Adults who collect tin toys, and people who buy them as presents, want a new tin wind-up toy robot that walks across a table and looks right on a shelf between runs. It is handled, wound and posed indoors, in dry rooms, on smooth hard tables. It is sold in a gift box and marked for collectors of 14 and over, so small loose items are allowed.

The robot has a head, arms and legs, and a bright painted body of tin. A user winds it with a key, sets it down and watches it walk forward at a steady, audible pace. People turn a key clockwise by habit, and some will force it or turn it the wrong way. The arms can be posed by hand and stay put. Nobody will open it for repair, so it has to run for years as it leaves the works.

This is a middle-priced gift. Cost matters, but a buyer who picks it up must feel a proper metal toy.

The maker is a tin toy works. It has power presses, multi-slides, a toolroom, lathes, hobbing, wire and spring machines, moulding, welding, soldering, painting, plating and hand benches. Its regular suppliers offer castings, headed and turned parts, rubber, card, small electric motors and standard fasteners.

| Need | Target or limit |
|---|---|
| Yearly volume | 20,000 |
| Height | 115 to 145 mm |
| Width, arms hanging | 72 mm at most |
| Depth, arms hanging, key out | 50 mm at most |
| Mass with key | 110 g at most |
| Walk on one winding | at least 150 mm and 12 s |
| Winding | clockwise, and it then walks forward |
| Hand torque on the key, at full wind or the wrong way | 0.25 N m |
| Arms | turned by hand, hold any pose |
| Life | 500 windings without service |

# The design

**What a walk costs**

I size the drive for the 110 g limit, a weight of 1.08 N. The robot has to lift one side, move it forward and repeat on the other. The hand sets the strength: 0.25 N m is over five times what the spring will ever give.

**Walking without balancing**

Legs that lift in turn need each foot to reach under the middle of the body. My soles start 6 mm from the middle, so a robot standing on one would fall inward. Feet that overlap would spoil the figure. Driven wheels in the soles need a drive down each 37 mm leg and a wheel that hides in a 7 mm foot, and the robot would glide instead of step.

I keep the legs rigid and put a push rod in each. Its upper eye rides on a crank of 1.5 mm throw, 53 mm above the table. A slot in the rod slides on a fixed pin 32 mm up. The lower end comes 1.4 mm out of the sole and sweeps back 2 × 1.5 × 32/21 = 4.6 mm. That side rises and swings forward about the other foot. The cranks stand 180 degrees apart.

The lifted side is 40 mm from the far edge of the other foot, so the tilt is 1.4/40, or 2 degrees. One crank turn moves the body about 2 × 4.6 × 25/40 = 5.75 mm; I count on 5.5.

**Spring and gears**

The rod carries 1.08 × 25/40 = 0.68 N, which asks 0.68 × 1.5 = 1.0 N mm of the crank.

The mainspring is hardened strip, 5 × 0.2 mm, with 465 mm working. It gives 206,000 × 0.00333 × 2π/465 = 9.3 N mm a turn, and about 45 N mm when tight after 4.8 turns. Its stress is then 6 × 45/(5 × 0.2²) = 1,350 MPa. A 0.25 mm strip would give more torque, but at the same turns and length it would see a quarter more stress, which puts 500 windings at risk.

Gears of 40:10 and 30:10 give twelve crank turns to one of the key. At 16 N mm the crank still gets 16/12 = 1.3 N mm, or about 1.1 after friction. The usable part is (45 − 16)/9.3 × 12 = 37 strides, or some 200 mm.

Cranks on the third shaft would save a gear pair, but a key wound clockwise would then walk the robot backward. A 30:30 pair reverses them.

The third wheel also drives a ten-point star wheel, which rocks a steel pallet. The pallet's inertia holds the pace near 2.2 crank turns a second and makes the rattle. That gives about 17 s.

**A hand that turns the key the wrong way**

A three-fingered spring-steel click washer drops into fifteen holes in the main gear. The fingers slip while the key winds and drive when it is let go. The key falls back 24 degrees at most before they catch, then turns back with the gears. At full wind the tight coil takes the hand's torque, and the strip's pierced inner end carries 250/2.3 = 109 N, or 109/((5 − 2.1) × 0.2) = 188 MPa.

Turned the wrong way, the key drives the gears directly. The main gear's teeth then see 250/10 = 25 N. Its pinion is steel, but the gear is 0.6 mm brass, and a tooth loaded at its tip sees about 6 × 25 × 0.93/(0.6 × 0.85²) = 320 MPa. The next mesh sees 250/4/6 = 10.4 N, where moulded acetal would be cheap and quiet. One tooth loaded with 10 N at its tip sees about 6 × 10 × 0.72/(1.8 × 0.63²) = 60 MPa, close to what acetal stands, and a wound spring adds up to a fifth. That makes 60 × 1.2 = 72 MPa, past acetal's yield of some 65 MPa, and some owners will do it. The second wheel and the third shaft's pinion and wheel are therefore brass, which stands some 250 MPa but has to be cut instead of moulded, runs louder and adds about 3 g. A hob cannot cut the third shaft's pinion right up to its wheel, so these two are separate pieces, the wheel pressed on a round end of the pinion. The crank wheel's teeth see a third of the load, 72/3 = 24 MPa, and stay acetal.

**A motor that stands by itself**

Two identical 0.5 mm steel plates stand 14 mm apart on three riveted pillars. All bearing holes are pierced in one stroke, so their centres hold. Steel shafts run in them with 0.1 mm of play and are oiled once. A drawn cup keeps the coils off shafts and gears.

The plates are tabbed to the torso floor. A 0.4 mm steel brace between the shoulders ties their tops, so a push on the key does not tilt the motor. The brace also holds the side walls apart and doubles them at the arm pivots.

**A tin skin closed by tabs**

The shells are 0.25 mm DC01 steel, tinned and painted. Sheet this thin holds no thread, and solder or welds would mark the paint. Tabs folded once through slots need no added fastener. The price is that the robot cannot be opened and closed again.

Flat-sided pieces (torso, head, legs) are blanked and folded. Feet, arms, cap and eyes have round edges and are drawn. At 20,000 a year the dies pay, and one foot and one leg serve both sides.

The torso is 44.5 mm wide and 51 mm high. With 37 mm legs, a 28 mm head and a low cap the robot stands 129.5 mm tall.

**Arms, and the key behind one of them**

Each arm is a drawn shell closed by a shallow lid, in which a brass stud is riveted. The stud turns in the torso wall and the brace. A wave washer squeezed into 0.7 mm gives an estimated 2 to 5 N mm of friction. An arm of 5.5 g with its centre some 25 mm out asks 0.054 × 25 = 1.35 N mm.

The winding square sits 68 mm up on the left, behind the hanging arm, so the arm is swung aside to wind. The key's bow then turns 1 mm outside the arm's shoulder pad.

**Small parts by the thousand**

Shafts, pillars, arbor and key shank are cold-headed steel, with collars and shoulders that set where each wheel stops. The cranks are die-cast zinc, since each joins a square socket to an offset pin. Wave washers, plain washers, E-clips and one spring rivet are bought. There are no cables or hoses.

**Closing it up**

1. Build the motor on the key's plate, lay on the second plate, rivet, and press on the cranks.
2. Close each leg round its rod, then add foot and sole.
3. Rivet stud and claw in each arm lid and close the arms. Fit them to the torso shell and brace.
4. Tab legs and motor to the floor, and press the crank pins through the rods.
5. Lower the torso shell over the motor, add the chest with the head, and fold the last tabs.

**Check against the brief**

- Volume: the processes suit 20,000 a year; tooling not costed.
- Height: met, 129.5 mm in 115 to 145.
- Width: met, 64 mm of 72.
- Depth: met, 42 mm of 50 from the toes to the bowed back.
- Mass: estimated at 95 g with the key; to be weighed.
- Walk: worked out at 200 mm and 17 s; to be tested, since slip and the pallet decide it.
- Clockwise winding, forward walk: met by the gear train.
- 0.25 N m on the key: missed the wrong way. The brass second mesh bears it by the sum, 72 MPa against some 250, but the main gear sees 320 × 1.2 = 384 MPa and must be made thicker or of a stronger metal; then to be tested for bent teeth on the main gear, and with a rod jammed near a dead centre, as the weak places. At full wind not shown: the eye's 188 MPa has to be set against the softened strip's yield, with the hole's notch and the hook's pressure.
- Arms hold a pose: to be tested; the friction estimate exceeds the arm's weight.
- 500 windings: to be tested, spring first.

Three more weak spots stay open. There is no stop lever, so the robot runs as soon as the key is let go; the maker has yet to say whether it needs one. A hard sideways pull on a claw bends the tin, so the lid needs stiffening there. The loose key can be lost; a spare in the box is also the maker's to decide.

design.py (build123d, millimetres) builds the pieces and their assembly, and ends with product, the parts list, where each made piece names the folder of its shop programs. Its other words: bodies: what moves as one, the first standing still; joins: how the copies of a body hold; joints: a tree, each at 0 in the pose drawn; loops: pins that close a linkage; couples: gears, screws, belts and cables; followers: pushed along until they touch; springs: their two ends; order: each copy with the way it comes from, and how far; show: about six seconds of the product at work; along: threaded on before the wire is fixed; beside: lies by the product; pushed: stays until it is moved on; bends: pressed aside as the other moves; yearly: how many are made in a year; spec: the ratings, loads, sizes and flows of such a product; tools: tool points with their payload. Part 1 of 2:

FILE: design.py
"""A tinplate clockwork robot that walks on two push rods."""
from math import acos, atan2, copysign, cos, degrees, pi, radians, sin, tan

from build123d import *


# ---- Tinplate and its tab joints
TIN = 0.25
CORNER = 0.2  # inside radius of flanges and tabs
FOLD = 0.5  # inside radius of a panel's folds
LAP = 0.1  # play under a flange that laps another panel
TURN = CORNER + TIN  # room that a flange's bend takes
TAB_W, TAB_L, TUCK_L = 2.5, 2, 1.3  # a tab is folded flat behind its slot; a tuck is pushed into it
SLOT_W, SLOT_PLAY = 0.6, 0.3
TUCK_SHIFT = 0.15  # a tucked tab bears on the near edge of its slot
LEAD = 0.3  # lead-in of pins, spigots and bores

# ---- Feet and legs
LEG_X = 15.5
FOOT_W, FOOT_L, FOOT_H, FOOT_CORNER, FOOT_EDGE = 19, 39, 7, 4, 2
SOLE_LIP_L, SOLE_LIP_H, SOLE_TAB_Y, SOLE_TAB_W, SOLE_TUCK = 20, 1.3, 7, 4.5, 0.6
LUG_WAY = (2, 15, 0.5)  # slot in the sole
LEG_W, LEG_D, LEG_H = 7, 24, 37
LEG_FRONT, LEG_SIDE, LEG_BEVEL_R = 4.5, 15, 1.5  # flat widths of the shell's front and outer side
LEG_FLANGE = 2.5
LEG_TAB_Z, LEG_TAB_W, ANKLE_TAB_Y = (5.5, 31), 3.4, 5
HIP_TAB_Y, HIP_TAB_W = 3.9, 6

# ---- Torso, from the underside of its floor
TORSO_Z = FOOT_H + LEG_H
TORSO_W, TORSO_H, CREASE_Z = 44.5, 51, 28.5
BELT_Y, CREASE_Y, YOKE_Y = -14.5, -17, -12
CREASE_R, YOKE_R = 1, 2  # corners of the side walls under the chest
BACK_Y, BACK_SLANT, BACK_R, BACK_CORNER = 16, 29, 42, 1  # the bowed back
SIDE_X = TORSO_W / 2 - TIN - LAP  # outside of the shell's side walls
CHEST_FLANGE, CHEST_TUCK, CHEST_TAB_W = 2.2, 1.2, 4.5
CHEST_FLANGES = ((1.7, 28), (0.7, 22))  # from and to, along the belly and along the breast
CHEST_TABS = (10, 11.5)  # the side walls' tabs come through the chest's corners and are clinched back over its flanges
CLINCH_DEPTH, CLINCH_L, CLINCH_RELIEF, CLINCH_PLAY = 0.5, 1.4, 0.3, 1
ROOF_TAB_Y = 12
LIP_W, LIP_H = 24, 1.4
SHELL_TAB_Y = (-9, 11)
KEYHOLE_D = 5
BRACE_T, BRACE_W, BRACE_EAR = 0.4, 7, 3.5  # it holds the side walls apart, doubles them at the shoulders, and ties the top of the motor

# ---- Head, from the underside of its base
NECK_D, NECK_H = 14, 4
NECK_TAB_W, NECK_TABS = 4, (45, 135, 225, 315)
NECK_SEAM, NECK_END = 10, 0.5  # degrees of gap at the back, and the straight ends
HEAD_Y, HEAD_Z = 4.5, TORSO_Z + TORSO_H + NECK_H
HEAD_W, HEAD_H = 24, 28
SKIRT_H, BROW_TAB_X, BROW_TAB_W = 1.5, 4.8, 3
NAPE_FLANGE, NAPE_TUCK, NAPE_TAB_Z = 2, 1, (6, 21)
CHIN_W, CHIN_H, CHIN_FLANGE = 3, 1.2, 0.75
JAW_L, JAW_H = 14, 2.5  # the base's lips on the cheeks
CAP_D, CAP_TOP_D, CAP_H = 10.5, 9, 2.5
CAP = ((CAP_D / 2, 0.7, 2), (CAP_TOP_D / 2, CAP_H, 1.3))  # corners of its profile: r, z, radius
EYE_D, EYE_H, EYE_X, EYE_Z, EYE_TAB_W, EYE_TAB_L = 6.3, 1.6, 7, 19.7, 1.6, 1
EYE = ((EYE_D / 2, 0.55 * EYE_H, 1), (EYE_D / 5, EYE_H, 5))
NOSE_W, NOSE_L, NOSE_Z, NOSE_TIP, NOSE_SLANT, NOSE_RIDGE, NOSE_TAB_Z = 3, 11, 9.5, 4.5, 15, 1, 1.8
MOUTH_W, MOUTH_H, MOUTH_Z, MOUTH_PROUD, MOUTH_SLIT = 15, 3.8, 5, 0.8, (13, 0.4)
MOUTH_SLOT_W, MOUTH_SLOT_OUT = 0.8, 0.2  # the slots for its lips show above and below it

# ---- Arms, about the shoulder: x to the rear, y up, z away from the torso
SHOULDER_Y, SHOULDER_Z, ARM_X = 2, 88.5, 24.5
PAD_W, PAD_TOP, PAD_END, PAD_T, PAD_R = 14.5, 6.5, 0.5, 7.5, 3
PAD_RUN_OUT, PAD_BLEND, PAD_SLOPE, PAD_SLOPE_R = 2.5, 2, 5, 8  # how the pad runs into the arm, in outline and in height
ARM_W, ARM_T, WRIST_T, ARM_EDGE = 11.6, 6.3, 5.3, 2.2
UPPER_ARM, FOREARM, ELBOW = 22.5, 13.5, 30
ELBOW_R, CROOK_R, CUFF_R, TAPER_R = 7, 3, 2.8, 20
LID_RIM, LID_CORNER, LID_SEAT = 1.5, 0.5, 0.45
ARM_TAB_Y, WRIST_TAB = -6.5, 7
CLAW_T, CLAW_NECK, CLAW_W, CLAW_KNEE, CLAW_L, CLAW_GAP, CLAW_FINGER = 1, 7, 19, 7, 14.5, 11, 3.8
CLAW_NOTCH = CLAW_NECK + 0.2
TANG_L, TANG_TENON = 6, 4
CLAW = (  # half its outline from the fork round to the tang: x, y, radius
    (0, -5.5, 3), (CLAW_W / 2 - CLAW_FINGER, -CLAW_KNEE - 0.7, 1.5), (CLAW_GAP / 2 - 0.4, -CLAW_L - 0.6, 0.6), (CLAW_GAP / 2 + 1.6, -CLAW_L, 0.8),
    (CLAW_W / 2, -CLAW_KNEE, 1.2), (CLAW_NECK / 2, -1.2, 1.5), (CLAW_NECK / 2, TANG_L, 0))
STUD_D, STUD_NECK_D, STUD_COLLAR_D, STUD_COLLAR, STUD_END = 2.5, 3.4, 4.5, 1.6, 1
BOSS_D, BOSS_H, BOSS_R = 5.4, 0.7, 0.8  # a cone in the lid stiffens it round the stud
WASHER_D, WASHER_BORE, WASHER_T, WAVE_T = 6, 2.7, 0.5, 0.5  # ISO 7089 and DIN 137 M2.5, the latter pressed flat
WAVE_GAP = 0.7  # the wave washer's room between the brace and the plain washer: it is squeezed, but not flat
CLIP_D, CLIP_BORE, CLIP_MOUTH, CLIP_T, CLIP_PLAY = 4.5, 1.9, 1.65, 0.5, 0.05  # DIN 6799 1.9: its groove sets the squeeze of the wave washer
RIVET_HEAD, RIVET_SPREAD, RIVET_PLAY = 0.35, 1.2, 0.1  # a peened end: its height, how much wider it is, and the play in its hole

# ---- Gear train, in the y-z plane
# 40:10 and 30:10 turn the third shaft twelve times a turn of the key. Its wheel drives the crank wheel 30:30, so that a key wound
# clockwise walks the robot forward, and 30:10 the star wheel, which rocks the pallet.
MAIN_MODULE, MODULE, PRESSURE, SHIFT, DEDENDUM, BACKLASH = 0.5, 0.4, 20, 0.35, 1.35, 0.05
MAIN_TEETH, WHEEL_TEETH, PINION_TEETH, STAR_TEETH = 40, 30, 10, 10
MESH_OUT = 0.05  # the shafts stand this much further apart, so that backlash stays wherever the load pushes them in their holes
FIRST_CENTRES = MAIN_MODULE * (MAIN_TEETH + PINION_TEETH) / 2 + MESH_OUT
CENTRES, CRANK_CENTRES = (MODULE * (WHEEL_TEETH + teeth) / 2 + MESH_OUT for teeth in (PINION_TEETH, WHEEL_TEETH))
THIRD_WAY, ESCAPE_WAY, PALLET_WAY, PALLET_CENTRES = 45, -25, -128, 6.5
ARBOR_Y, ARBOR_Z, CRANK_Z = -3, 68, 53
MAIN_X, MAIN_T, FIRST_PINION_L, WHEEL_T, PINION_L, STAR_T, PALLET_T = -0.5, 0.6, 1.9, 1.8, 2.8, 1, 1.2
SECOND_HUB_D, SECOND_HUB, CRANK_WHEEL_HUB_D, CRANK_WHEEL_HUB = 5, 0.4, 5.5, 2.2
THIRD_SEAT_D = 3  # round end of the third pinion, inside the roots of its teeth, so that the hob runs out over it
STAR = ((4.8, 0.2), (3, 0.3))  # tip and root: distance from the shaft, corner radius
PALLET_JAW = ((6, 33.5, 0.4), (3.97, 44, 0.2), (5.95, 55, 0.5))  # throat, nose and heel: distance and angle from the star wheel, radius
PALLET_THROAT, PALLET_WING = (0, -1.6, 0.5), ((6.5, -1.4, 1), (6.5, 6, 3.5))
SHAFT_D, PIVOT_D, PIVOT_L, PIVOT_POINT, BEARING_PLAY, END_PLAY = 2, 1.5, 1.8, 0.45, 0.1, 0.15
COLLAR_X, COLLAR_D, COLLAR_T, KNURL_L = -1.9, 3.2, 0.7, (3, 1.9)  # each wheel is pressed up to the collar, on the knurl of its own side
SLIP, KNURL_GRIP = 0.05, 0.05  # a bore slips over the plain shaft and is tight on the knurl

# ---- Motor frame, spring and ratchet
# The key winds clockwise. The coil is 465 long, gains 9 N mm a turn, and is tight on its drum after 4.8 turns, at 45 N mm.
# It lifts the robot down to about 16 N mm: some 37 strides in 17 seconds.
PLATE_T, PLATE_X, PLATE_H = 0.5, 7, 39.5
PLATE = ((-11.5, 0, 0.5), (12.5, 0, 0.5), (19.5, 13, 4), (20.5, 24, 3), (12.5, 28, 4), (8, PLATE_H, 2), (-1.5, PLATE_H, 2), (-7.5, 35.5, 2), (-7.5, 13, 4), (-11.5, 7.5, 3))
PLATE_WINDOWS = ((7, (2.5, 18)), (5, (5, 4.5)), (6, (3, 29)))  # diameter and place of the holes for oiling
PLATE_TAB_Y, PLATE_TAB_W, PLATE_SLOT_W = (-8, 10), 3, 1
PILLAR_D, PILLAR_END_D, PILLARS = 2.8, 2, ((-8.5, 49), (17.2, 66))
JOURNAL_D, JOURNAL_L, DRUM_D, SEAT_D = 3.4, 2.6, 6, 4.2
CLICK_SQUARE, CLICK_SQUARE_R, CLICK_PLAY = 3.4, 0.75, 0.05
MAIN_PLAY = 0.15  # end play of the main gear on its seat, between the drum and the click washer
KEY_SQUARE, KEY_SQUARE_R, KEY_SQUARE_X, ARBOR_END, ARBOR_POINT = 2.4, 0.4, 13, 21, 0.6
SLEEVE_D, SLEEVE_WALL = 5, 0.45  # tight on the corners of the square, behind the click washer
SPRING_T, SPRING_W, SPRING_X, SPRING_TURNS, SPRING_PITCH, SPRING_WAY = 0.2, 5, 1.8, 11, 0.62, 17
# Both ends of the strip are softened. The inner one has an eye, which hangs on an undercut hook that stands on a flat of the drum.
HOOK_FLAT, HOOK_D, HOOK_ANGLE, SPRING_EYE_D = 2.2, 1.6, 76, 2.1
COIL_R, SPRING_CORNER, SPRING_TAIL = 3.25, 1.2, 25  # first coil, its bends round the flat, and degrees of tail behind the eye
# The outer one is looped round a pillar and riveted to itself.
LOOP_REACH, LOOP_R, LOOP_NECK_R, LOOP_TAIL, LOOP_LAP = 9.5, 1.7, 2, 3.6, 0.22
LOOP_RIVET_D, LOOP_RIVET_HEAD_D, LOOP_RIVET_HEAD = 1.5, 2.6, 0.9
GUARD_D, GUARD_H, GUARD_EDGE, GUARD_BORE = 21.7, 5.75, 1, 6.6  # a cup on the plate keeps the coils off the shafts and gears
GATE_WAY, GATE_W, GATE_R = 47, 8, 9.5  # the gap that the strip leaves it by
CLICK_T, CLICK_R, CLICK_W, CLICK_HUB, CLICK_ARC, CLICK_SPOKE, CLICKS = 0.25, 6.5, 1.8, 4, 72, 22, 3
CLICK_TIP, CLICK_RISE, CLICK_BEND, CLICK_HOLE, CLICK_HOLES = 0.9, 35, 1.15, (2.2, 1.2, 0.2), 15

# ---- Cranks and push rods
THROW, CRANK_BORE, CRANK_HUB_D, PIN_HUB_D, CRANK_WEB_D, CRANK_WEB = 1.5, 3.7, 4.6, 3.4, 6.6, 1
CRANKSHAFT_D, CRANK_JOURNAL_D, CRANK_SQUARE, CRANK_SQUARE_R = 4, 3, 2.3, 0.5
PIN_D, PIN_SHANK_D, PIN_SHANK, PIN_JOURNAL, PIN_HEAD_D, PIN_HEAD = 2, 1.5, 2.6, 1, 3.2, 0.6
CRANK_X = PLATE_X + PLATE_T + END_PLAY
CRANK_L = LEG_X - PIN_JOURNAL / 2 - CRANK_X
BORE_ROOM = 0.2  # under the end of a pressed shank
ROD_T, ROD_W, ROD_PLAY, ROD_WAY = 0.6, 5, 0.15, (1.4, 14.5)
GUIDE_Z, GUIDE_L, GUIDE_COLLAR_D, GUIDE_COLLAR, GUIDE_TAIL_D = 32, 5.5, 3.4, 0.7, 1.5
LUG_X, LUG_W, LUG_H, LUG_TIP = 2.8, 3.2, 2.5, 0.8  # two lugs, one behind the other
LUG_FLARE, LUG_SLANT = 3.5, 60

# ---- Key
KEY_T, KEY_BOW_L, KEY_BOW_W, KEY_HOLE_D, KEY_HOLE_X = 0.8, 30, 13.5, 3, 11
KEY_D, KEY_SHANK, KEY_NECK, KEY_NECK_W = 4, 16.5, 2.5, 8
KEY_SOCKET, KEY_DEPTH = KEY_SQUARE + 0.15, 7
KEY_LAP = 4
KEY_AT = (-17, 100)


def polar(r, angle):
    return Vector(r * cos(radians(angle)), r * sin(radians(angle)))


def bearing(v):
    return degrees(atan2(v.Y, v.X))


def apex(a, from_a, b, from_b):
    """The point at these distances from a and b, on the left of the way from a to b."""
    base = (b - a).length
    return a + polar(from_a, bearing(b - a) + degrees(acos((base**2 + from_a**2 - from_b**2) / (2 * base * from_a))))


# ---- Shaft centres (y, z): the crankshaft stands over the legs
ARBOR, CRANK = Vector(ARBOR_Y, ARBOR_Z), Vector(0, CRANK_Z)
THIRD = CRANK + polar(CRANK_CENTRES, THIRD_WAY)
SECOND = apex(ARBOR, FIRST_CENTRES, THIRD, CENTRES)
ESCAPE = THIRD + polar(CENTRES, ESCAPE_WAY)
PALLET = ESCAPE + polar(PALLET_CENTRES, PALLET_WAY)
OUTER_COIL_R = COIL_R + SPRING_TURNS * SPRING_PITCH
ANCHOR = ARBOR + polar(OUTER_COIL_R + LOOP_R, SPRING_WAY) + polar(LOOP_REACH + LOOP_R - (SPRING_T + PILLAR_D) / 2, SPRING_WAY + 90)  # the loop hangs on it
ROD_LEAN = degrees(atan2(THROW, CRANK.Y - GUIDE_Z))
ROD_L = (CRANK.Y - LUG_TIP - LUG_X * sin(radians(ROD_LEAN))) / cos(radians(ROD_LEAN))  # eye to lug centres: with the throws level, the lugs just touch the floor

# ---- The chest's two slopes and the arm's forearm, as frames to build on
BELT, CREASE, YOKE = Vector(0, BELT_Y, TIN), Vector(0, CREASE_Y, CREASE_Z), Vector(0, YOKE_Y, TORSO_H)
BELLY, BREAST = (Plane(a, x_dir=(1, 0, 0), z_dir=Vector(1, 0, 0).cross(b - a)) for a, b in ((BELT, CREASE), (CREASE, YOKE)))
WRIST = Pos(0, -UPPER_ARM) * Rot(0, 0, -ELBOW) * Pos(0, -FOREARM)
X, Y, Z = Vector(1, 0, 0), Vector(0, 1, 0), Vector(0, 0, 1)
SIDES = (-1, 1)


# ---- Sketches
def strip(start, heading, moves, t):
    """Section of a strip whose middle line makes these moves: a length, or (radius, degrees to the left)."""
    at, edges = Vector(start), ([], [])
    for move in moves:
        if isinstance(move, tuple):
            radius, turn = move
            square = copysign(90, turn)
            centre = at + polar(radius, heading + square)
            marks = [(centre + polar(radius, heading + f * turn - square), heading + f * turn) for f in (0, 0.5, 1)]
        else:
            marks = [(at, heading), (at + polar(move, heading), heading)]
        at, heading = marks[-1]
        for side, off in zip(edges, (-t / 2, t / 2)):
            points = [p + polar(off, a + 90) for p, a in marks]
            side.append(Edge.make_line(*points) if len(points) == 2 else Edge.make_three_point_arc(*points))
    ends = [Edge.make_line(edges[0][i] @ u, edges[1][i] @ u) for i, u in ((0, 0), (-1, 1))]
    return upward(Face(Wire([*edges[0], *edges[1], *ends])))


def upward(face):
    return face if face.normal_at().Z > 0 else -face


def turning(a, b, c):
    return (bearing(c - b) - bearing(b - a) + 180) % 360 - 180


def bent(path, radii=CORNER, t=TIN):
    """Section of a sheet whose middle follows the path, with these inside radii at its corners."""
    points, moves, used = [Vector(p) for p in path], [], 0
    radii = radii if isinstance(radii, tuple) else (radii,) * len(path)
    for a, b, c, r in zip(points, points[1:], points[2:], radii):
        turn = turning(a, b, c)
        setback = (r + t / 2) * tan(radians(abs(turn)) / 2)
        moves += [(b - a).length - used - setback, (r + t / 2, turn)]
        used = setback
    moves.append((points[-1] - points[-2]).length - used)
    return strip(points[0], bearing(points[1] - points[0]), [m for m in moves if isinstance(m, tuple) or m > 1e-6], t)


def rounded(corners, inset=0):
    """An outline through (x, y, radius) corners, anticlockwise, moved inward by inset."""
    points, arcs = [Vector(x, y) for x, y, _ in corners], []
    for i, (_, _, r) in enumerate(corners):
        a, b, c = points[i - 1], points[i], points[(i + 1) % len(points)]
        way, turn = bearing(b - a), turning(a, b, c)
        square = copysign(90, turn)
        left = max(r - inset * square / 90, 0)
        b += polar(inset / cos(radians(turn / 2)), way + turn / 2 + 90)
        centre = b - polar(left * tan(radians(abs(turn)) / 2), way) + polar(left, way + square)
        arcs.append([centre + polar(left, way + f * turn - square) for f in (0, 0.5, 1)])
    edges = []
    for arc, following in zip(arcs, arcs[1:] + arcs[:1]):
        if (arc[0] - arc[2]).length > 1e-6:
            edges.append(Edge.make_three_point_arc(*arc))
        edges.append(Edge.make_line(arc[2], following[0]))
    return upward(Face(Wire(edges)))


def both_halves(half):
    """Corners of the right half, from the bottom up, and their mirror images."""
    return [*half, *((-x, y, r) for x, y, r in reversed(half) if x)]


def gear_outline(teeth, shift, module=MODULE):
    """Involute teeth with round roots, the first one on +x."""
    pitch = module * teeth / 2
    base, tip, root = pitch * cos(radians(PRESSURE)), pitch + module * (1 + shift), pitch - module * (DEDENDUM - shift)

    def involute(r):
        return tan(a := acos(min(base / r, 1))) - a

    def half(r):
        thickness = module * (pi / 2 + 2 * shift * tan(radians(PRESSURE))) - BACKLASH
        return degrees(thickness / 2 / pitch + involute(pitch) - involute(r))

    flank, edges = (base, (base + tip) / 2, tip), []
    for at in (360 * k / teeth for k in range(teeth)):
        for side in SIDES:
            edges.append(Edge.make_three_point_arc(*(polar(r, at + side * half(r)) for r in flank)))
        edges.append(Edge.make_line(polar(tip, at - half(tip)), polar(tip, at + half(tip))))
        edges.append(Edge.make_three_point_arc(polar(base, at + half(base)), polar(root, at + 180 / teeth), polar(base, at + 360 / teeth - half(base))))
    return upward(Face(Wire(edges)))


# ---- Sheet features, added to the part that is being built
def across(at, out, side):
    """A plane for a section: x along out, y along side."""
    return Plane(at, x_dir=out, z_dir=Vector(out).cross(side))


def flange(at, out, side, width, height, t=TIN, radius=CORNER):
    """A flange that leaves an edge along out and turns to the side, height over the far face."""
    reach = radius + t / 2
    extrude(across(at, out, side) * bent([(0, 0), (reach, 0), (reach, height - t / 2)], radius, t), width / 2, both=True)


def tab_section(through, folded, length=TAB_L, t=TIN, root=0):
    reach, radius = through + t / 2, max(CORNER, t / 2)
    straight = reach + length - (2 - pi / 2) * (radius + t / 2)
    return bent([(-root, 0), (reach, 0), (reach, length)] if folded else [(-root, 0), (straight, 0)], radius, t)


def tab(at, out, side, through, folded, width=TAB_W, length=TAB_L, t=TIN):
    """A tab that stands out of an edge, passes a sheet, and is folded to the side behind it."""
    extrude(across(at, out, side) * tab_section(through, folded, length, t), width / 2, both=True)


def slot(at, normal, along, length=TAB_W + SLOT_PLAY, width=SLOT_W, depth=2 * TIN):
    """A slot through a sheet whose middle lies at this point."""
    extrude(Plane(at, x_dir=along, z_dir=normal) * Face.make_rect(length, width), depth, both=True, mode=Mode.SUBTRACT)


def rim_tabs(d, folded, width, length, through=TIN):
    """Two tabs under the rim of a round pressing, on +y and -y, folded inward."""
    arc = degrees(2 * width / d)
    for out in (polar(1, a - arc / 2) for a in (90, 270)):
        revolve(across(out * (d - TIN) / 2, -Z, -out) * tab_section(through, folded, length), Axis.Z, arc)


def rim_slots(plane, d, width=TAB_W, angles=(90, 270)):
    """The curved slots for them."""
    arc, r = degrees(2 * (width + SLOT_PLAY) / d), (d - TIN) / 2
    for a in angles:
        extrude(plane * strip(polar(r, a - arc / 2), a - arc / 2 + 90, [(r, arc)], SLOT_W), 2 * TIN, both=True, mode=Mode.SUBTRACT)


def bores(plane, d, *places, depth=5):
    with BuildSketch(plane) as sketch:
        with Locations(*places):
            Circle(d / 2)
    extrude(sketch.sketch, depth, both=True, mode=Mode.SUBTRACT)


def lead_in_bore(d, z, way):
    """A bore on the axis, chamfered on the face at z, which looks this way along it."""
    bores(Plane.XY, d, (0, 0))
    with Locations(Plane((0, 0, z), z_dir=Z * way)):
        Cone(d / 2, d / 2 + LEAD, LEAD, align=(Align.CENTER, Align.CENTER, Align.MAX), mode=Mode.SUBTRACT)


def steps(start, *lengths):
    """Profile (r, z) of a round piece from (diameter, length) steps and (diameter, diameter, length) cones."""
    profile, z = [(0, start)], start
    for *d, length in lengths:
        profile += [(d[0] / 2, z), (d[-1] / 2, z := z + length)]
    return [p for p, q in zip(profile, profile[1:] + [None]) if p != q] + [(0, z)]


def pointed(profile, first=LEAD, last=LEAD):
    """The same with its ends chamfered."""
    start, (r0, z0), *middle, (r1, z1), end = profile
    return [start, *([(r0 - first, z0), (r0, z0 + first)] if first else [(r0, z0)]), *middle, *([(r1, z1 - last), (r1 - last, z1)] if last else [(r1, z1)]), end]


def square_down(across_flats, corner, start, end):
    """Takes a round shank down to a square between these heights."""
    with BuildSketch(Plane.XY.offset(start)) as sketch:
        Circle(across_flats)
        RectangleRounded(across_flats, across_flats, corner, mode=Mode.SUBTRACT)
    extrude(sketch.sketch, end - start, mode=Mode.SUBTRACT)


def turned(profile):
    with BuildPart() as part:
        with BuildSketch(Plane.XZ):
            Polygon(*profile, align=None)
        revolve(axis=Axis.Z)
    return part.part


def peened(d, riveted):
    """The last step of a rivet: its head, or the tail that it is made from."""
    head = d + RIVET_SPREAD
    return (head, RIVET_HEAD) if riveted else (d, RIVET_HEAD * (head / d) ** 2)


def tenon_end(at, out, along, width, t, riveted):
    """The end of a flat tenon, spread by staking."""
    spread = RIVET_SPREAD / 2
    size = (width + spread, t + spread) if riveted else (width, t)
    length = RIVET_HEAD * (width + spread) * (t + spread) / (size[0] * size[1])
    extrude(Plane(at, x_dir=along, z_dir=out) * Face.make_rect(*size), length)


# ---- Feet: origin on the floor, under the leg
ANKLE_TABS, HIP_TABS = ([Vector(side * (LEG_W - TIN) / 2, end * y) for side in SIDES for end in SIDES] for y in (ANKLE_TAB_Y, HIP_TAB_Y))
SOLE_SLOT_Z = SOLE_LIP_H + SOLE_TUCK + TIN / 2 + TUCK_SHIFT


def foot_form(inset=0, rim=TIN):
    with BuildPart() as form:
        with BuildSketch(Plane.XY.offset(rim)):
            RectangleRounded(FOOT_W - 2 * inset, FOOT_L - 2 * inset, FOOT_CORNER - inset)
        extrude(amount=FOOT_H - inset - rim)
        fillet(form.edges().group_by(Axis.Z)[-1], FOOT_EDGE - inset)
    return form.part


def make_foot():
    outside, inside = foot_form(), foot_form(TIN, 0)
    with BuildPart() as foot:
        add(outside)
        add(inside, mode=Mode.SUBTRACT)
        for at in ANKLE_TABS:
            slot(at + Z * FOOT_H, Z, Y)
        slot(Z * FOOT_H, Z, Y, ROD_WAY[1], ROD_WAY[0])
        for side in SIDES:
            for end in SIDES:
                slot((side * FOOT_W / 2, end * SOLE_TAB_Y, SOLE_SLOT_Z), X, Y, SOLE_TAB_W + SLOT_PLAY)
    return foot.part


def make_sole(folded=True):
    edge = FOOT_W / 2 + LAP - CORNER
    with BuildPart() as sole:
        with BuildSketch():
            RectangleRounded(2 * edge, FOOT_L - 2 * (CORNER - LAP), FOOT_CORNER)
            RectangleRounded(*LUG_WAY, mode=Mode.SUBTRACT)
        extrude(amount=TIN)
        for side in SIDES:
            flange((side * edge, 0, TIN / 2), X * side, Z, SOLE_LIP_L, SOLE_LIP_H)
            for end in SIDES:
                tab((side * (edge + CORNER + TIN / 2), end * SOLE_TAB_Y, SOLE_LIP_H), Z, X * -side, SOLE_TUCK, folded, SOLE_TAB_W, TUCK_L)
    return sole.part


# ---- Legs: origin on the foot, the inner side toward -x
LEG_WALL_Y = LEG_D / 2 - TIN - LAP - TIN / 2


def leg_end_tabs(side, folded):
    for ankle, hip in zip(ANKLE_TABS, HIP_TABS):
        if ankle.X * side > 0:
            tab(ankle, -Z, X * side, TIN, folded)
            tab(hip + Z * LEG_H, Z, X * side, TIN, folded, HIP_TAB_W)


def make_leg_shell(folded=True):
    edge, front, outer = TIN - LEG_W / 2, LEG_FRONT - LEG_W / 2, (LEG_W - TIN) / 2
    half = [(edge, LEG_WALL_Y), (front, LEG_WALL_Y), (outer, LEG_SIDE / 2)]
    with BuildPart() as shell:
        extrude(bent(half + [(x, -y) for x, y in reversed(half)], LEG_BEVEL_R), LEG_H)
        for end in SIDES:
            for z in LEG_TAB_Z:
                tab((edge, end * LEG_WALL_Y, z), -X, Y * -end, TIN, folded, LEG_TAB_W)
        leg_end_tabs(1, folded)
    return shell.part


def make_leg_panel(folded=True):
    web, lip, y = (TIN - LEG_W) / 2, LEG_FLANGE - LEG_W / 2, (LEG_D - TIN) / 2
    with BuildPart() as panel:
        extrude(bent([(lip, y), (web, y), (web, -y), (lip, -y)]), LEG_H)
        with Locations(*[(web, end * LEG_D / 2, z) for end in SIDES for z in LEG_TAB_Z]):
            Box(LEG_W, LEG_D - 2 * LEG_WALL_Y + SLOT_W, LEG_TAB_W + SLOT_PLAY, mode=Mode.SUBTRACT)
        bores(Plane.YZ, GUIDE_TAIL_D + RIVET_PLAY, (0, GUIDE_Z - FOOT_H))
        leg_end_tabs(-1, folded)
    return panel.part


# ---- Torso: origin on the underside of its floor
BACK_APEX = BACK_Y + (SIDE_X - TIN / 2) * tan(radians(BACK_SLANT))
LIP_Y = BELT_Y - LAP - TIN / 2
CHEST_FLANGE_X = TORSO_W / 2 - TURN


def torso_plan(front, half_width):
    """Outline of floor and roof: they reach to the outside of the bowed back."""
    apex = BACK_APEX + TIN / 2 / cos(radians(BACK_SLANT))
    corner = apex - half_width * tan(radians(BACK_SLANT))
    return rounded(both_halves([(half_width, front, 0), (half_width, corner, BACK_CORNER + TIN), (0, apex, BACK_R + TIN)]))


ROOF_TUCKS = [(Vector(side * (TORSO_W - TIN) / 2, ROOF_TAB_Y, TORSO_H - SKIRT_H), side) for side in SIDES]


def clinches():
    """For each tab of the side walls: where it turns round the chest's flange, the chest's slope there, and its side."""
    for side in SIDES:
        for plane, along in zip((BELLY, BREAST), CHEST_TABS):
            yield plane.from_local_coords((side * (SIDE_X - TIN / 2), along, -CLINCH_DEPTH)), plane, side


def make_floor(folded=True):
    root = LIP_Y + CORNER + TIN / 2
    with BuildPart() as floor:
        extrude(torso_plan(root, SIDE_X), TIN)
        extrude(across((0, root, TIN / 2), -Y, Z) * tab_section(CORNER + 0.02, folded, LIP_H - TIN / 2), LIP_W / 2, both=True)
        for side in SIDES:
            for y in SHELL_TAB_Y:
                slot((side * (SIDE_X - TIN / 2), y, 0), Z, Y)
            for at in HIP_TABS:
                slot(at + X * side * LEG_X, Z, Y, HIP_TAB_W + SLOT_PLAY)
            slot((side * LEG_X, 0, 0), Z, Y, ROD_WAY[1], ROD_WAY[0])
            for y in PLATE_TAB_Y:
                slot((side * (PLATE_X + PLATE_T / 2), y, 0), Z, Y, PLATE_TAB_W + SLOT_PLAY, PLATE_SLOT_W)
    return floor.part


def make_torso_shell(folded=True):
    x, r = SIDE_X - TIN / 2, TIN + LAP / 2
    clinch = strip((-CLINCH_RELIEF, 0), 0, [CLINCH_RELIEF, (r, 180), CLINCH_L] if folded else [CLINCH_RELIEF + pi * r + CLINCH_L], TIN)
    with BuildPart() as shell:
        plan = bent([(-x, CREASE_Y), (-x, BACK_Y), (0, BACK_APEX), (x, BACK_Y), (x, CREASE_Y)], (BACK_CORNER, BACK_R, BACK_CORNER))
        extrude(Pos(0, 0, TIN) * plan, TORSO_H - 2 * TIN)
        front = rounded([(BELT_Y + TIN, TIN, 0), (2 * BACK_APEX, TIN, 0), (2 * BACK_APEX, TORSO_H, 0),
                         (YOKE_Y + TIN, TORSO_H, YOKE_R), (CREASE_Y + TIN, CREASE_Z, CREASE_R)])
        extrude(Plane.YZ * front, TORSO_W, both=True, mode=Mode.INTERSECT)
        for at, side in ROOF_TUCKS:
            slot(at - Z * (CHEST_TUCK + TIN / 2 + TUCK_SHIFT), X, Y, CHEST_TAB_W + SLOT_PLAY, depth=1)
        for at, plane, side in clinches():
            slot(at + plane.z_dir * CLINCH_RELIEF, X, plane.y_dir, CHEST_TAB_W + 2 * CLINCH_RELIEF, 4 * CLINCH_RELIEF)
            extrude(across(at, plane.z_dir, X * side) * clinch, CHEST_TAB_W / 2, both=True)
        bores(Plane.YZ, STUD_D + BEARING_PLAY, (SHOULDER_Y, SHOULDER_Z - TORSO_Z), depth=TORSO_W)
        bores(Plane.YZ.offset(SIDE_X), KEYHOLE_D, (ARBOR_Y, ARBOR_Z - TORSO_Z))
        for side in SIDES:
            for y in SHELL_TAB_Y:
                tab((side * x, y, TIN), -Z, X * -side, TIN, folded)
    return shell.part


def make_chest(folded=True):
    middle = [BELLY.offset(-TIN / 2), BREAST.offset(-TIN / 2), Plane.XY.offset(TORSO_H - TIN / 2)]
    bends = [a.intersect(b).intersect(Plane.YZ) for a, b in zip(middle, middle[1:])]
    path = [(p.Y, p.Z) for p in (middle[0].origin, *bends)] + [(0, TORSO_H - TIN / 2)]
    with BuildPart() as chest:
        extrude(Plane.YZ * bent(path, FOLD), CHEST_FLANGE_X, both=True)
        extrude(Pos(0, 0, TORSO_H - TIN) * torso_plan(0, CHEST_FLANGE_X), TIN)
        rim_slots(Plane((0, HEAD_Y, TORSO_H)), NECK_D, NECK_TAB_W, NECK_TABS)
        for side in SIDES:
            for plane, (start, end) in zip((BELLY, BREAST), CHEST_FLANGES):
                at = plane.from_local_coords((side * CHEST_FLANGE_X, (start + end) / 2, -TIN / 2))
                flange(at, X * side, -plane.z_dir, end - start, CHEST_FLANGE)
            flange((side * CHEST_FLANGE_X, ROOF_TAB_Y, TORSO_H - TIN / 2), X * side, -Z, CHEST_TAB_W, SKIRT_H)
        for at, plane, side in clinches():
            slot(at + X * side * SLOT_W / 2 + plane.z_dir * CLINCH_DEPTH, plane.z_dir, plane.y_dir, CHEST_TAB_W + CLINCH_PLAY, 2 * SLOT_W, CLINCH_DEPTH)
        for at, side in ROOF_TUCKS:
            tab(at, -Z, X * -side, CHEST_TUCK, folded, CHEST_TAB_W, TUCK_L)
    return chest.part


BRACE_Z, BRACE_X = TORSO_Z + TIN + PLATE_H, SIDE_X - TIN  # its underside, and the outside of its ears


def make_brace():
    """Origin on its underside, below the axis of the shoulders."""
    x, axis = BRACE_X - BRACE_T / 2, SHOULDER_Z - BRACE_Z
    with BuildPart() as brace:
        extrude(Plane.XZ * bent([(-x, axis + BRACE_EAR), (-x, BRACE_T / 2), (x, BRACE_T / 2), (x, axis + BRACE_EAR)], BRACE_T, BRACE_T), BRACE_W / 2, both=True)
        bores(Plane.YZ, STUD_D + 2 * BEARING_PLAY, (0, axis), depth=TORSO_W)
        for side in SIDES:
            slot((side * (PLATE_X + PLATE_T / 2), 0, 0), Z, Y, PLATE_TAB_W + SLOT_PLAY, PLATE_SLOT_W)
    return brace.part


# ---- Head: origin on the underside of its base
HEAD_WALL = (HEAD_W - TIN) / 2  # middle of the face and cheeks
HEAD_LAP = HEAD_W / 2 + LAP + TIN / 2  # middle of what laps them
HEAD_FLAT = HEAD_W / 2 + LAP - CORNER
FACE = Plane((0, -HEAD_W / 2, 0), x_dir=X, z_dir=-Y)
MOUTH_LIP_Y, MOUTH_LIP_L = (MOUTH_H - TIN) / 2, MOUTH_W - 2 * (TURN + SLOT_PLAY)
CHIN_SLOT_Z = CHIN_H + TIN / 2 + TUCK_SHIFT


def make_neck(folded=True):
    r, start, half = (NECK_D - TIN) / 2, NECK_SEAM / 2, degrees(NECK_TAB_W / NECK_D)
    edges = [0, *(at + side * half for at in NECK_TABS for side in SIDES), 360]
    with BuildPart() as neck:
        with BuildSketch(across(polar(r, start), Z, polar(-1, start))):
            add(tab_section(TIN, folded, TUCK_L, root=NECK_H / 2).moved(Pos(NECK_H, 0)))
            mirror(about=Plane.YZ.offset(NECK_H / 2))
        revolve(axis=Axis.Z, revolution_arc=360 - NECK_SEAM)
        for z in (-NECK_H, NECK_H):  # the gaps between the tabs
            with BuildSketch(Plane.XY.offset(z)):
                for a, b in zip(edges[::2], edges[1::2]):
                    Polygon((0, 0), polar(NECK_D, a), polar(NECK_D, b), align=None)
            extrude(amount=NECK_H, mode=Mode.SUBTRACT)
        for side in SIDES:
            extrude(strip(polar(r, side * start), side * (start - 90), [NECK_END], TIN), NECK_H)
    return neck.part


def make_head_base(folded=True):
    with BuildPart() as base:
        with BuildSketch():
            RectangleRounded(2 * HEAD_FLAT, 2 * HEAD_FLAT, FOLD + TIN)
        extrude(amount=TIN)
        rim_slots(Plane.XY, NECK_D, NECK_TAB_W, NECK_TABS)
        for end in SIDES:
            flange((end * HEAD_FLAT, 0, TIN / 2), X * end, Z, JAW_L, JAW_H)
            flange((0, end * HEAD_FLAT, TIN / 2), Y * end, Z, CHIN_W, CHIN_FLANGE)
            tab((0, end * HEAD_LAP, CHIN_FLANGE), Z, Y * -end, CHIN_H - CHIN_FLANGE, folded, CHIN_W, TUCK_L)
    return base.part


def make_head_shell(folded=True):
    back = HEAD_W / 2 - TIN
    with BuildPart() as face:
        plan = bent([(-HEAD_WALL, back), (-HEAD_WALL, -HEAD_WALL), (HEAD_WALL, -HEAD_WALL), (HEAD_WALL, back)], FOLD)
        extrude(Pos(0, 0, TIN) * plan, HEAD_H - 2 * TIN)
        slot(FACE.from_local_coords((0, CHIN_SLOT_Z)), Y, X, CHIN_W + SLOT_PLAY)
        for side in SIDES:
            rim_slots(FACE.shift_origin(FACE.from_local_coords((side * EYE_X, EYE_Z))), EYE_D, EYE_TAB_W)
            slot(FACE.from_local_coords((side * (NOSE_W - TIN) / 2, NOSE_Z + NOSE_TAB_Z)), Y, Z)
            slot(FACE.from_local_coords((0, MOUTH_Z + side * (MOUTH_LIP_Y + MOUTH_SLOT_OUT))), Y, X, MOUTH_LIP_L + SLOT_PLAY, MOUTH_SLOT_W)
            for z in NAPE_TAB_Z:
                slot((side * HEAD_WALL, back + TIN - NAPE_FLANGE - NAPE_TUCK - TIN / 2 - TUCK_SHIFT, z), X, Z)
            tab((side * BROW_TAB_X, -HEAD_WALL, HEAD_H - TIN), Z, Y, TIN, folded, BROW_TAB_W)
    return face.part


def make_head_top(folded=True):
    """Lid and back of the head in one."""
    top, back = HEAD_H - TIN / 2, HEAD_WALL
    with BuildPart() as lid:
        extrude(Plane.YZ * bent([(-HEAD_LAP, HEAD_H - SKIRT_H), (-HEAD_LAP, top), (back, top), (back, TIN)]), HEAD_FLAT, both=True)
        rim_slots(Plane.XY.offset(top), CAP_D)
        slot((0, back, CHIN_SLOT_Z), Y, X, CHIN_W + SLOT_PLAY)
        for side in SIDES:
            slot((side * BROW_TAB_X, -HEAD_WALL - SLOT_W / 2, HEAD_H), Z, X, BROW_TAB_W + SLOT_PLAY, 2 * SLOT_W, SKIRT_H / 2)
            flange((side * HEAD_FLAT, 0, top), X * side, -Z, HEAD_W - 2 * (TURN + LAP), SKIRT_H)
            flange((side * HEAD_FLAT, back, (HEAD_H - SKIRT_H) / 2), X * side, -Y, HEAD_H - SKIRT_H - 2 * FOLD, NAPE_FLANGE)
            for z in NAPE_TAB_Z:
                tab((side * HEAD_LAP, HEAD_W / 2 - NAPE_FLANGE, z), -Y, X * -side, NAPE_TUCK, folded, length=TUCK_L)
    return lid.part


def button_form(half, inset, rim):
    """A round pressing, filled: half is its outside from the wall up to the crown."""
    with BuildPart() as form:
        with BuildSketch(Plane.XZ):
            add(rounded(both_halves([(half[0][0], rim - inset, 0), *half]), inset))
            split(bisect_by=Plane.YZ)
        revolve(axis=Axis.Z)
    return form.part


def cap_form(inset=0, rim=0):
    return button_form(CAP, inset, rim)


def eye_form(inset=0, rim=0):
    return button_form(EYE, inset, rim)


def make_cap(folded=True):
    outside, inside = cap_form(), cap_form(TIN, -1)
    with BuildPart() as cap:
        add(outside)
        add(inside, mode=Mode.SUBTRACT)
        rim_tabs(CAP_D, folded, TAB_W, TUCK_L)
    return cap.part


def make_eye(folded=True):
    outside, inside = eye_form(), eye_form(TIN, -1)
    with BuildPart() as eye:
        add(outside)
        add(inside, mode=Mode.SUBTRACT)
        rim_tabs(EYE_D, folded, EYE_TAB_W, EYE_TAB_L)
    return eye.part


def make_nose(folded=True):
    """Origin on the face, under the tip; y up the face, z out of it."""
    x = (NOSE_W - TIN) / 2
    ridge = across((0, 0, NOSE_TIP), X, Z.rotate(Axis.X, -NOSE_SLANT))
    with BuildPart() as nose:
        extrude(ridge * bent([(-x, -2 * NOSE_TIP), (-x, -TIN / 2), (x, -TIN / 2), (x, -2 * NOSE_TIP)], NOSE_RIDGE), -NOSE_L)
        split(bisect_by=Plane.XY, keep=Keep.TOP)
        for side in SIDES:
            tab((side * x, NOSE_TAB_Z, 0), -Z, X * side, TIN, folded)
    return nose.part


def make_mouth(folded=True):
    """Origin on the face."""
    x, y, z = MOUTH_W / 2 - TURN, MOUTH_H / 2 - TURN, MOUTH_PROUD - TIN / 2
    with BuildPart() as mouth:
        with Locations((0, 0, z)):
            Box(2 * x, 2 * y, TIN)
        slot((0, 0, z), Z, X, *MOUTH_SLIT)
        for side in SIDES:
            flange((side * x, 0, z), X * side, -Z, 2 * y, MOUTH_PROUD)
            flange((0, side * y, z), Y * side, -Z, MOUTH_LIP_L, MOUTH_PROUD)
            tab((0, side * MOUTH_LIP_Y, 0), -Z, Y * side, TIN, folded, MOUTH_LIP_L, TUCK_L)
    return mouth.part


# ---- Arms: origin where the shoulder stud meets the lid
def arm_outline(inset=0):
    half, pad, crook = ARM_W / 2, PAD_W / 2, ARM_W / 2 * tan(radians(ELBOW / 2))
    front, rear = ((WRIST * Pos(side * half, 0)).position for side in SIDES)
    shoulder = both_halves([(half, PAD_END - PAD_RUN_OUT, PAD_BLEND), (pad, PAD_END, PAD_R), (pad, PAD_TOP, PAD_R)])
    return rounded([(front.X, front.Y, CUFF_R), (rear.X, rear.Y, CUFF_R), (half, -UPPER_ARM - crook, ELBOW_R), *shoulder,
                    (-half, -UPPER_ARM + crook, CROOK_R)], inset)


def arm_form(inset=0, rim=LID_SEAT):
    reach = UPPER_ARM + 2 * FOREARM
    crown = rounded([(-reach, rim - PAD_T, 0), (2 * PAD_TOP, rim - PAD_T, 0), (2 * PAD_TOP, PAD_T, 0), (PAD_END, PAD_T, PAD_SLOPE_R),
                     (PAD_END - PAD_SLOPE, ARM_T, PAD_SLOPE_R), (-UPPER_ARM, ARM_T, TAPER_R), (-reach, 2 * WRIST_T - ARM_T, 0)], inset)
    with BuildPart() as form:
        extrude(Pos(0, 0, rim) * arm_outline(inset), 2 * PAD_T - rim)
        extrude(Plane.YZ * crown, reach, both=True, mode=Mode.INTERSECT)
        top = [f for f in form.faces() if f.normal_at().Z > 0.5]
        edges = [e for f in top for e in f.edges() if sum(e in g.edges() for g in top) == 1]
        fillet(edges, ARM_EDGE - inset)
    return form.part


def lid_form(inset=0, rim=LID_RIM):
    foot = BOSS_D / 2 + BOSS_H + BOSS_R
    with BuildPart() as form:
        extrude(Pos(0, 0, inset) * arm_outline(inset - TIN - LAP), rim - inset)
        fillet(form.edges().group_by(Axis.Z)[0], LID_CORNER + TIN - inset)
        with BuildSketch(Plane.XZ):
            add(rounded(both_halves([(foot, -1, 0), (foot, 0, 0), (BOSS_D / 2 + BOSS_H, 0, BOSS_R), (BOSS_D / 2, BOSS_H, BOSS_R - TIN)]), -inset))
            split(bisect_by=Plane.YZ)
        revolve(axis=Axis.Z, mode=Mode.SUBTRACT)
    return form.part


def arm_tabs():
    """Where each tab stands on the shell's wall, and the way into the arm."""
    for side in SIDES:
        x = side * (ARM_W - TIN) / 2
        yield Vector(x, ARM_TAB_Y), X * -side
        yield (WRIST * Pos(x, WRIST_TAB)).position, polar(-side, -ELBOW)


def make_left_arm_shell(folded=True):
    outside, inside = arm_form(), arm_form(TIN, 0)
    with BuildPart() as shell:
        add(outside)
        add(inside, mode=Mode.SUBTRACT)
        with Locations(WRIST):
            Box(CLAW_NOTCH, 2, 2 * (LID_RIM + CLAW_T), mode=Mode.SUBTRACT)
        for at, inward in arm_tabs():
            tab(at + Z * LID_SEAT, -Z, inward, LID_SEAT, folded)
    return shell.part


TANG_Y = TANG_L + CLAW_T  # middle of the claw's tenon, from the wrist


def make_left_arm_lid():
    outside, inside = lid_form(), lid_form(TIN, 2 * LID_RIM)
    with BuildPart() as lid:
        add(outside)
        add(inside, mode=Mode.SUBTRACT)
        bores(Plane.XY, STUD_D + RIVET_PLAY, (0, 0))
        slot((WRIST * Pos(0, TANG_Y)).position, Z, polar(1, -ELBOW), TANG_TENON + RIVET_PLAY, CLAW_T + RIVET_PLAY)
        for at, inward in arm_tabs():
            slot(at - inward * SLOT_W / 2, Z, inward.cross(Z), width=2 * SLOT_W, depth=2 * LID_RIM)
    return lid.part


def mirrored(part):
    with BuildPart() as other:
        add(part)
        mirror(about=Plane.XY, mode=Mode.REPLACE)
    return other.part


def make_right_arm_shell(folded=True):
    return mirrored(make_left_arm_shell(folded))


def make_right_arm_lid():
    return mirrored(make_left_arm_lid())


def make_claw(riveted=True):
    """Origin at the wrist, level with the outside of the lid."""
    with BuildPart() as claw:
        extrude(Pos(0, 0, LID_RIM) * rounded(both_halves(CLAW)), CLAW_T)
        flange((0, TANG_L, LID_RIM + CLAW_T / 2), Y, -Z, CLAW_NECK, LID_RIM + CLAW_T - TIN, CLAW_T, CLAW_T / 2)
        extrude(Pos(0, TANG_Y) * Face.make_rect(TANG_TENON, CLAW_T), TIN)
        tenon_end((0, TANG_Y, 0), -Z, X, TANG_TENON, CLAW_T, riveted)
    return claw.part


STUD_STACK = BRACE_X - BRACE_T - ARM_X  # inside of the brace's ear, from the outside of the lid
CLIP_Z = STUD_STACK - WAVE_GAP - WASHER_T - CLIP_T


def stud_profile(riveted=True):
    """Origin on the outside of the lid, z into the arm."""
    gap = ARM_X - SIDE_X
    return pointed(steps(CLIP_Z - STUD_END, (STUD_D, STUD_END), (CLIP_BORE, CLIP_T + CLIP_PLAY), (STUD_D, -gap - CLIP_Z - CLIP_T - CLIP_PLAY),
                         (STUD_NECK_D, gap - STUD_COLLAR), (STUD_COLLAR_D, STUD_COLLAR + BOSS_H), (STUD_D, TIN), peened(STUD_D, riveted)), last=0 if riveted else LEAD)


def make_shoulder_stud(riveted=True):
    return turned(stud_profile(riveted))


def ring(outside, bore, t):
    with BuildPart() as part:
        with BuildSketch():
            Circle(outside / 2)
            Circle(bore / 2, mode=Mode.SUBTRACT)
        extrude(amount=t)
    return part.part


def make_wave_washer():
    return ring(WASHER_D, WASHER_BORE, WAVE_T)


def make_washer():
    return ring(WASHER_D, WASHER_BORE, WASHER_T)


def make_shoulder_clip():
    """Its mouth is on -y."""
    with BuildPart() as clip:
        with BuildSketch():
            Circle(CLIP_D / 2)
            Circle(CLIP_BORE / 2, mode=Mode.SUBTRACT)
            Rectangle(CLIP_MOUTH, CLIP_D, align=(Align.CENTER, Align.MAX), mode=Mode.SUBTRACT)
        extrude(amount=CLIP_T)
    return clip.part


# ---- Motor: z along the shafts, x to the rear, y up
def make_motor_plate(folded=True):
    """Origin on the torso's floor, over the legs."""
    floor = Vector(0, TORSO_Z + TIN)
    with BuildPart() as plate:
        extrude(rounded(PLATE), PLATE_T)
        for d, centres in ((JOURNAL_D, [ARBOR]), (CRANK_JOURNAL_D, [CRANK]), (PIVOT_D, [SECOND, THIRD, ESCAPE, PALLET]), (PILLAR_END_D, [ANCHOR, *map(Vector, PILLARS)])):
            bores(Plane.XY, d + BEARING_PLAY, *(c - floor for c in centres))
        for d, at in PLATE_WINDOWS:
            bores(Plane.XY, d, at)
        rim_slots(Plane(ARBOR - floor), GUARD_D)
        for y in PLATE_TAB_Y:
            tab((y, 0, PLATE_T / 2), -Y, Z, TIN, folded, PLATE_TAB_W, t=PLATE_T)
        tab((SHOULDER_Y, PLATE_H, PLATE_T / 2), Y, -Z, BRACE_T, folded, PLATE_TAB_W, t=PLATE_T)
    return plate.part


def pillar_profile(riveted=True):
    end, neck, lead = peened(PILLAR_END_D, riveted), (PILLAR_END_D, PLATE_T), 0 if riveted else LEAD
    return pointed(steps(-PLATE_X - PLATE_T - end[1], end, neck, (PILLAR_D, 2 * PLATE_X), neck, end), lead, lead)


def make_pillar(riveted=True):
    return turned(pillar_profile(riveted))


SHOULDER_X = PLATE_X - END_PLAY  # the shafts' shoulders
DRUM_X, SEAT_X = MAIN_X + MAIN_T, MAIN_X - MAIN_PLAY
CLICK_X = SEAT_X - CLICK_T
HOOK_X = SPRING_X + SPRING_W / 2


def arbor_profile(end=ARBOR_END):
    """Before its squares are formed."""
    point = ARBOR_POINT + (JOURNAL_D - KEY_SQUARE) / 2
    return pointed(steps(-PLATE_X - JOURNAL_L, (JOURNAL_D, JOURNAL_L + END_PLAY), (SEAT_D - 2 * LEAD, SEAT_D, LEAD), (SEAT_D, SHOULDER_X + DRUM_X - LEAD),
                         (DRUM_D, SHOULDER_X - DRUM_X), (JOURNAL_D, end - SHOULDER_X)), PIVOT_POINT, point)


def make_arbor():
    """The hook stands on +y."""
    with BuildPart() as arbor:
        with BuildSketch(Plane.XZ):
            Polygon(*arbor_profile(), align=None)
        revolve(axis=Axis.Z)
        square_down(CLICK_SQUARE, CLICK_SQUARE_R, -SHOULDER_X, SEAT_X)
        square_down(KEY_SQUARE, KEY_SQUARE_R, KEY_SQUARE_X, ARBOR_END)
        with BuildSketch(Plane((0, HOOK_FLAT, HOOK_X), x_dir=X, z_dir=Z)):
            Polygon((HOOK_D / 2, 0), (DRUM_D, 0), (DRUM_D, 1), (HOOK_D / 2 + 1 / tan(radians(HOOK_ANGLE)), 1), align=None)
        revolve(axis=Axis((0, 0, HOOK_X), Y), mode=Mode.SUBTRACT)
    return arbor.part


def make_sleeve():
    return ring(SLEEVE_D, SLEEVE_D - 2 * SLEEVE_WALL, SHOULDER_X + CLICK_X)


def guard_form(inset=0, rim=0):
    return button_form(((GUARD_D / 2, GUARD_H, GUARD_EDGE),), inset, rim)


def guard_gate():
    with BuildPart() as gate:
        with Locations(Rot(0, 0, -GATE_WAY) * Pos(GATE_R, 0)):
            Box(GUARD_D, GATE_W, 4 * GUARD_H, align=(Align.MIN, Align.CENTER, Align.CENTER))
    return gate.part

def make_spring_guard(folded=True):
    """Origin on the motor plate; x to the rear, y down."""
    outside, inside, gate = guard_form(), guard_form(TIN, -1), guard_gate()
    with BuildPart() as guard:
        add(outside)
        add(inside, mode=Mode.SUBTRACT)
        bores(Plane.XY.offset(GUARD_H), GUARD_BORE, (0, 0))
        add(gate, mode=Mode.SUBTRACT)
        rim_tabs(GUARD_D, folded, TAB_W, TAB_L, PLATE_T)
    return guard.part


# The spring lies in the arbor's frame: its eye is on +y, and it coils outward anticlockwise.
SPRING_EYE_Y = HOOK_FLAT + SPRING_T
SPRING_EYE_X = (HOOK_D - SPRING_EYE_D) / 2 + 1.5 * SPRING_T / tan(radians(HOOK_ANGLE))  # the eye bears on the hook
FLAT_TURN = degrees(acos((SPRING_EYE_Y - SPRING_CORNER) / (COIL_R - SPRING_CORNER)))
FLAT_L = 2 * (COIL_R - SPRING_CORNER) * sin(radians(FLAT_TURN))
SPRING_START, SPRING_END = 90 - FLAT_TURN - SPRING_TAIL, 90 + FLAT_TURN
LOOP_TURN = degrees(acos((LOOP_LAP - LOOP_R + LOOP_NECK_R) / (LOOP_R + LOOP_NECK_R)))
LOOP_RIVET_AT = LOOP_REACH - (LOOP_R + LOOP_NECK_R) * sin(radians(LOOP_TURN)) - LOOP_TAIL / 2
LOOP_RIVET = Plane(polar(OUTER_COIL_R + LOOP_LAP + SPRING_T / 2, SPRING_END) + polar(LOOP_RIVET_AT, SPRING_END + 90) + Z * SPRING_W / 2, x_dir=Z, z_dir=polar(1, SPRING_END))


def spring_moves():
    """Tail, the straight with the eye, half turns of growing radius, the straight to the pillar, and the loop."""
    coil = [(COIL_R + (k + 0.5) * SPRING_PITCH / 2, 180) for k in range(2 * SPRING_TURNS)]
    corner = (SPRING_CORNER, FLAT_TURN)
    return [(COIL_R, SPRING_TAIL), corner, FLAT_L, corner, *coil, LOOP_REACH, (LOOP_R, -180), (LOOP_R, -LOOP_TURN), (LOOP_NECK_R, LOOP_TURN), LOOP_TAIL]


def make_mainspring():
    with BuildPart() as spring:
        extrude(strip(polar(COIL_R, SPRING_START), SPRING_START + 90, spring_moves(), SPRING_T), SPRING_W)
        bores(Plane((SPRING_EYE_X, SPRING_EYE_Y, SPRING_W / 2), z_dir=Y), SPRING_EYE_D, (0, 0), depth=SPRING_T)
        bores(LOOP_RIVET, LOOP_RIVET_D + RIVET_PLAY, (0, 0), depth=LOOP_LAP + SPRING_T + 0.05)
    return spring.part


def make_loop_rivet():
    """As set, with a round head at each end."""
    grip, r = LOOP_LAP + SPRING_T, LOOP_RIVET_HEAD_D / 2
    with BuildPart() as rivet:
        with BuildSketch(Plane.XZ):
            with BuildLine():
                TangentArc((0, LOOP_RIVET_HEAD), (r, 0), tangent=(1, 0))
                Polyline((r, 0), (LOOP_RIVET_D / 2, 0), (LOOP_RIVET_D / 2, -grip), (r, -grip))
                TangentArc((0, -grip - LOOP_RIVET_HEAD), (r, -grip), tangent=(1, 0))
                Line((0, -grip - LOOP_RIVET_HEAD), (0, LOOP_RIVET_HEAD))
            make_face()
        revolve(axis=Axis.Z)
    return rivet.part


def make_click_washer():
    """Three curved fingers point anticlockwise; their tips rise into the main gear."""
    root, back = CLICK_HUB - CLICK_W / 2, CLICK_ARC + CLICK_SPOKE
    middle, tip = (root + CLICK_R) / 2, strip((0, 0), 0, [(CLICK_BEND, CLICK_RISE), CLICK_TIP], CLICK_T)
    with BuildPart() as click:
        with BuildSketch():
            Circle(CLICK_HUB)
            RectangleRounded(CLICK_SQUARE + CLICK_PLAY, CLICK_SQUARE + CLICK_PLAY, CLICK_SQUARE_R, mode=Mode.SUBTRACT)
        extrude(amount=CLICK_T)
        for at in (360 * k / CLICKS for k in range(CLICKS)):
            extrude(strip(polar(CLICK_R, at - back), at - back + 90, [(CLICK_R, back)], CLICK_W), CLICK_T)
            extrude(strip(polar(middle, at - back), at - back + 90, [(middle, CLICK_SPOKE)], CLICK_R - root), CLICK_T)
            extrude(across(polar(CLICK_R, at) + Z * CLICK_T / 2, polar(1, at + 90), Z) * tip, CLICK_W / 2, both=True)
    return click.part


def make_main_gear():
    # The tip of a finger stands against the far edge of its hole.
    reach = (CLICK_BEND + CLICK_T / 2) * sin(radians(CLICK_RISE)) + CLICK_TIP * cos(radians(CLICK_RISE))
    with BuildPart() as gear:
        extrude(gear_outline(MAIN_TEETH, -SHIFT, MAIN_MODULE), MAIN_T)
        bores(Plane.XY, SEAT_D + BEARING_PLAY, (0, 0))
        with BuildSketch():
            with PolarLocations(CLICK_R, CLICK_HOLES):
                with Locations((0, reach - CLICK_HOLE[1] / 2 + 0.01)):
                    RectangleRounded(*CLICK_HOLE)
        extrude(amount=MAIN_T, mode=Mode.SUBTRACT)
    return gear.part


WHEEL_BORE, CLUSTER_L = SHAFT_D + SLIP, WHEEL_T + PINION_L


def make_first_pinion():
    with BuildPart() as pinion:
        extrude(gear_outline(PINION_TEETH, SHIFT, MAIN_MODULE), FIRST_PINION_L)
        lead_in_bore(WHEEL_BORE, 0, -1)
    return pinion.part


def hubbed_wheel(shift, hub_d, hub, bore, taper=0):
    with BuildPart() as wheel:
        extrude(gear_outline(WHEEL_TEETH, shift), WHEEL_T)
        with BuildSketch(Plane.XY.offset(WHEEL_T)):
            Circle(hub_d / 2)
        extrude(amount=hub, taper=taper)
        fillet(wheel.faces().filter_by(Plane.XY).sort_by(Axis.Z)[1].inner_wires()[0].edges(), hub / 4)
        lead_in_bore(bore, WHEEL_T + hub, 1)
    return wheel.part


def make_second_wheel():
    return hubbed_wheel(-SHIFT, SECOND_HUB_D, SECOND_HUB, WHEEL_BORE)


def make_crank_wheel():
    return hubbed_wheel(SHIFT, CRANK_WHEEL_HUB_D, CRANK_WHEEL_HUB, CRANK_JOURNAL_D + SLIP, taper=1)


def make_third_pinion():
    """Origin on the end of its round seat, which carries the third wheel."""
    with BuildPart() as pinion:
        extrude(Pos(0, 0, WHEEL_T) * gear_outline(PINION_TEETH, SHIFT), PINION_L)
        with BuildSketch():
            Circle(THIRD_SEAT_D / 2)
        extrude(amount=WHEEL_T)
        lead_in_bore(WHEEL_BORE, CLUSTER_L, 1)
    return pinion.part


def make_third_wheel():
    with BuildPart() as wheel:
        extrude(gear_outline(WHEEL_TEETH, -SHIFT), WHEEL_T)
        lead_in_bore(THIRD_SEAT_D - KNURL_GRIP, WHEEL_T, 1)
    return wheel.part


def make_escape_pinion():
    with BuildPart() as pinion:
        extrude(gear_outline(PINION_TEETH, SHIFT), CLUSTER_L)
        lead_in_bore(WHEEL_BORE, CLUSTER_L, 1)
    return pinion.part


def make_star_wheel():
    points = [(polar(r, 180 * (2 * k + i) / STAR_TEETH), edge) for k in range(STAR_TEETH) for i, (r, edge) in enumerate(STAR)]
    with BuildPart() as star:
        extrude(rounded([(p.X, p.Y, edge) for p, edge in points]), STAR_T)
        lead_in_bore(WHEEL_BORE, 0, -1)
    return star.part


def make_pallet():
    """Origin on its shaft, the star wheel on -y. The two noses span two and a half teeth; the wings are its flywheel."""
    star = Vector(0, -PALLET_CENTRES)
    jaw = [(star + polar(r, 90 - a), edge) for r, a, edge in PALLET_JAW]
    half = [PALLET_THROAT, *((p.X, p.Y, edge) for p, edge in jaw), *PALLET_WING]
    with BuildPart() as pallet:
        extrude(rounded(both_halves(half)), PALLET_T)
        bores(Plane.XY, WHEEL_BORE, (0, 0))  # the shaft's point and the roll of the pierced edge lead it on
    return pallet.part


KNURL_D, COLLAR_END = WHEEL_BORE + KNURL_GRIP, COLLAR_X + COLLAR_T
WHEEL_X = COLLAR_X - CLUSTER_L  # outer face of the third wheel, the escape pinion and the crank wheel


def shaft_profile():
    pivot = (PIVOT_D, PIVOT_L + END_PLAY)
    return pointed(steps(-PLATE_X - PIVOT_L, pivot, (SHAFT_D, SHOULDER_X + COLLAR_X - KNURL_L[0] - LEAD), (SHAFT_D, KNURL_D, LEAD), (KNURL_D, KNURL_L[0]), (COLLAR_D, COLLAR_T),
                         (KNURL_D, KNURL_L[1]), (KNURL_D, SHAFT_D, LEAD), (SHAFT_D, SHOULDER_X - COLLAR_END - KNURL_L[1] - LEAD), pivot), PIVOT_POINT, PIVOT_POINT)


def make_wheel_shaft():
    return turned(shaft_profile())
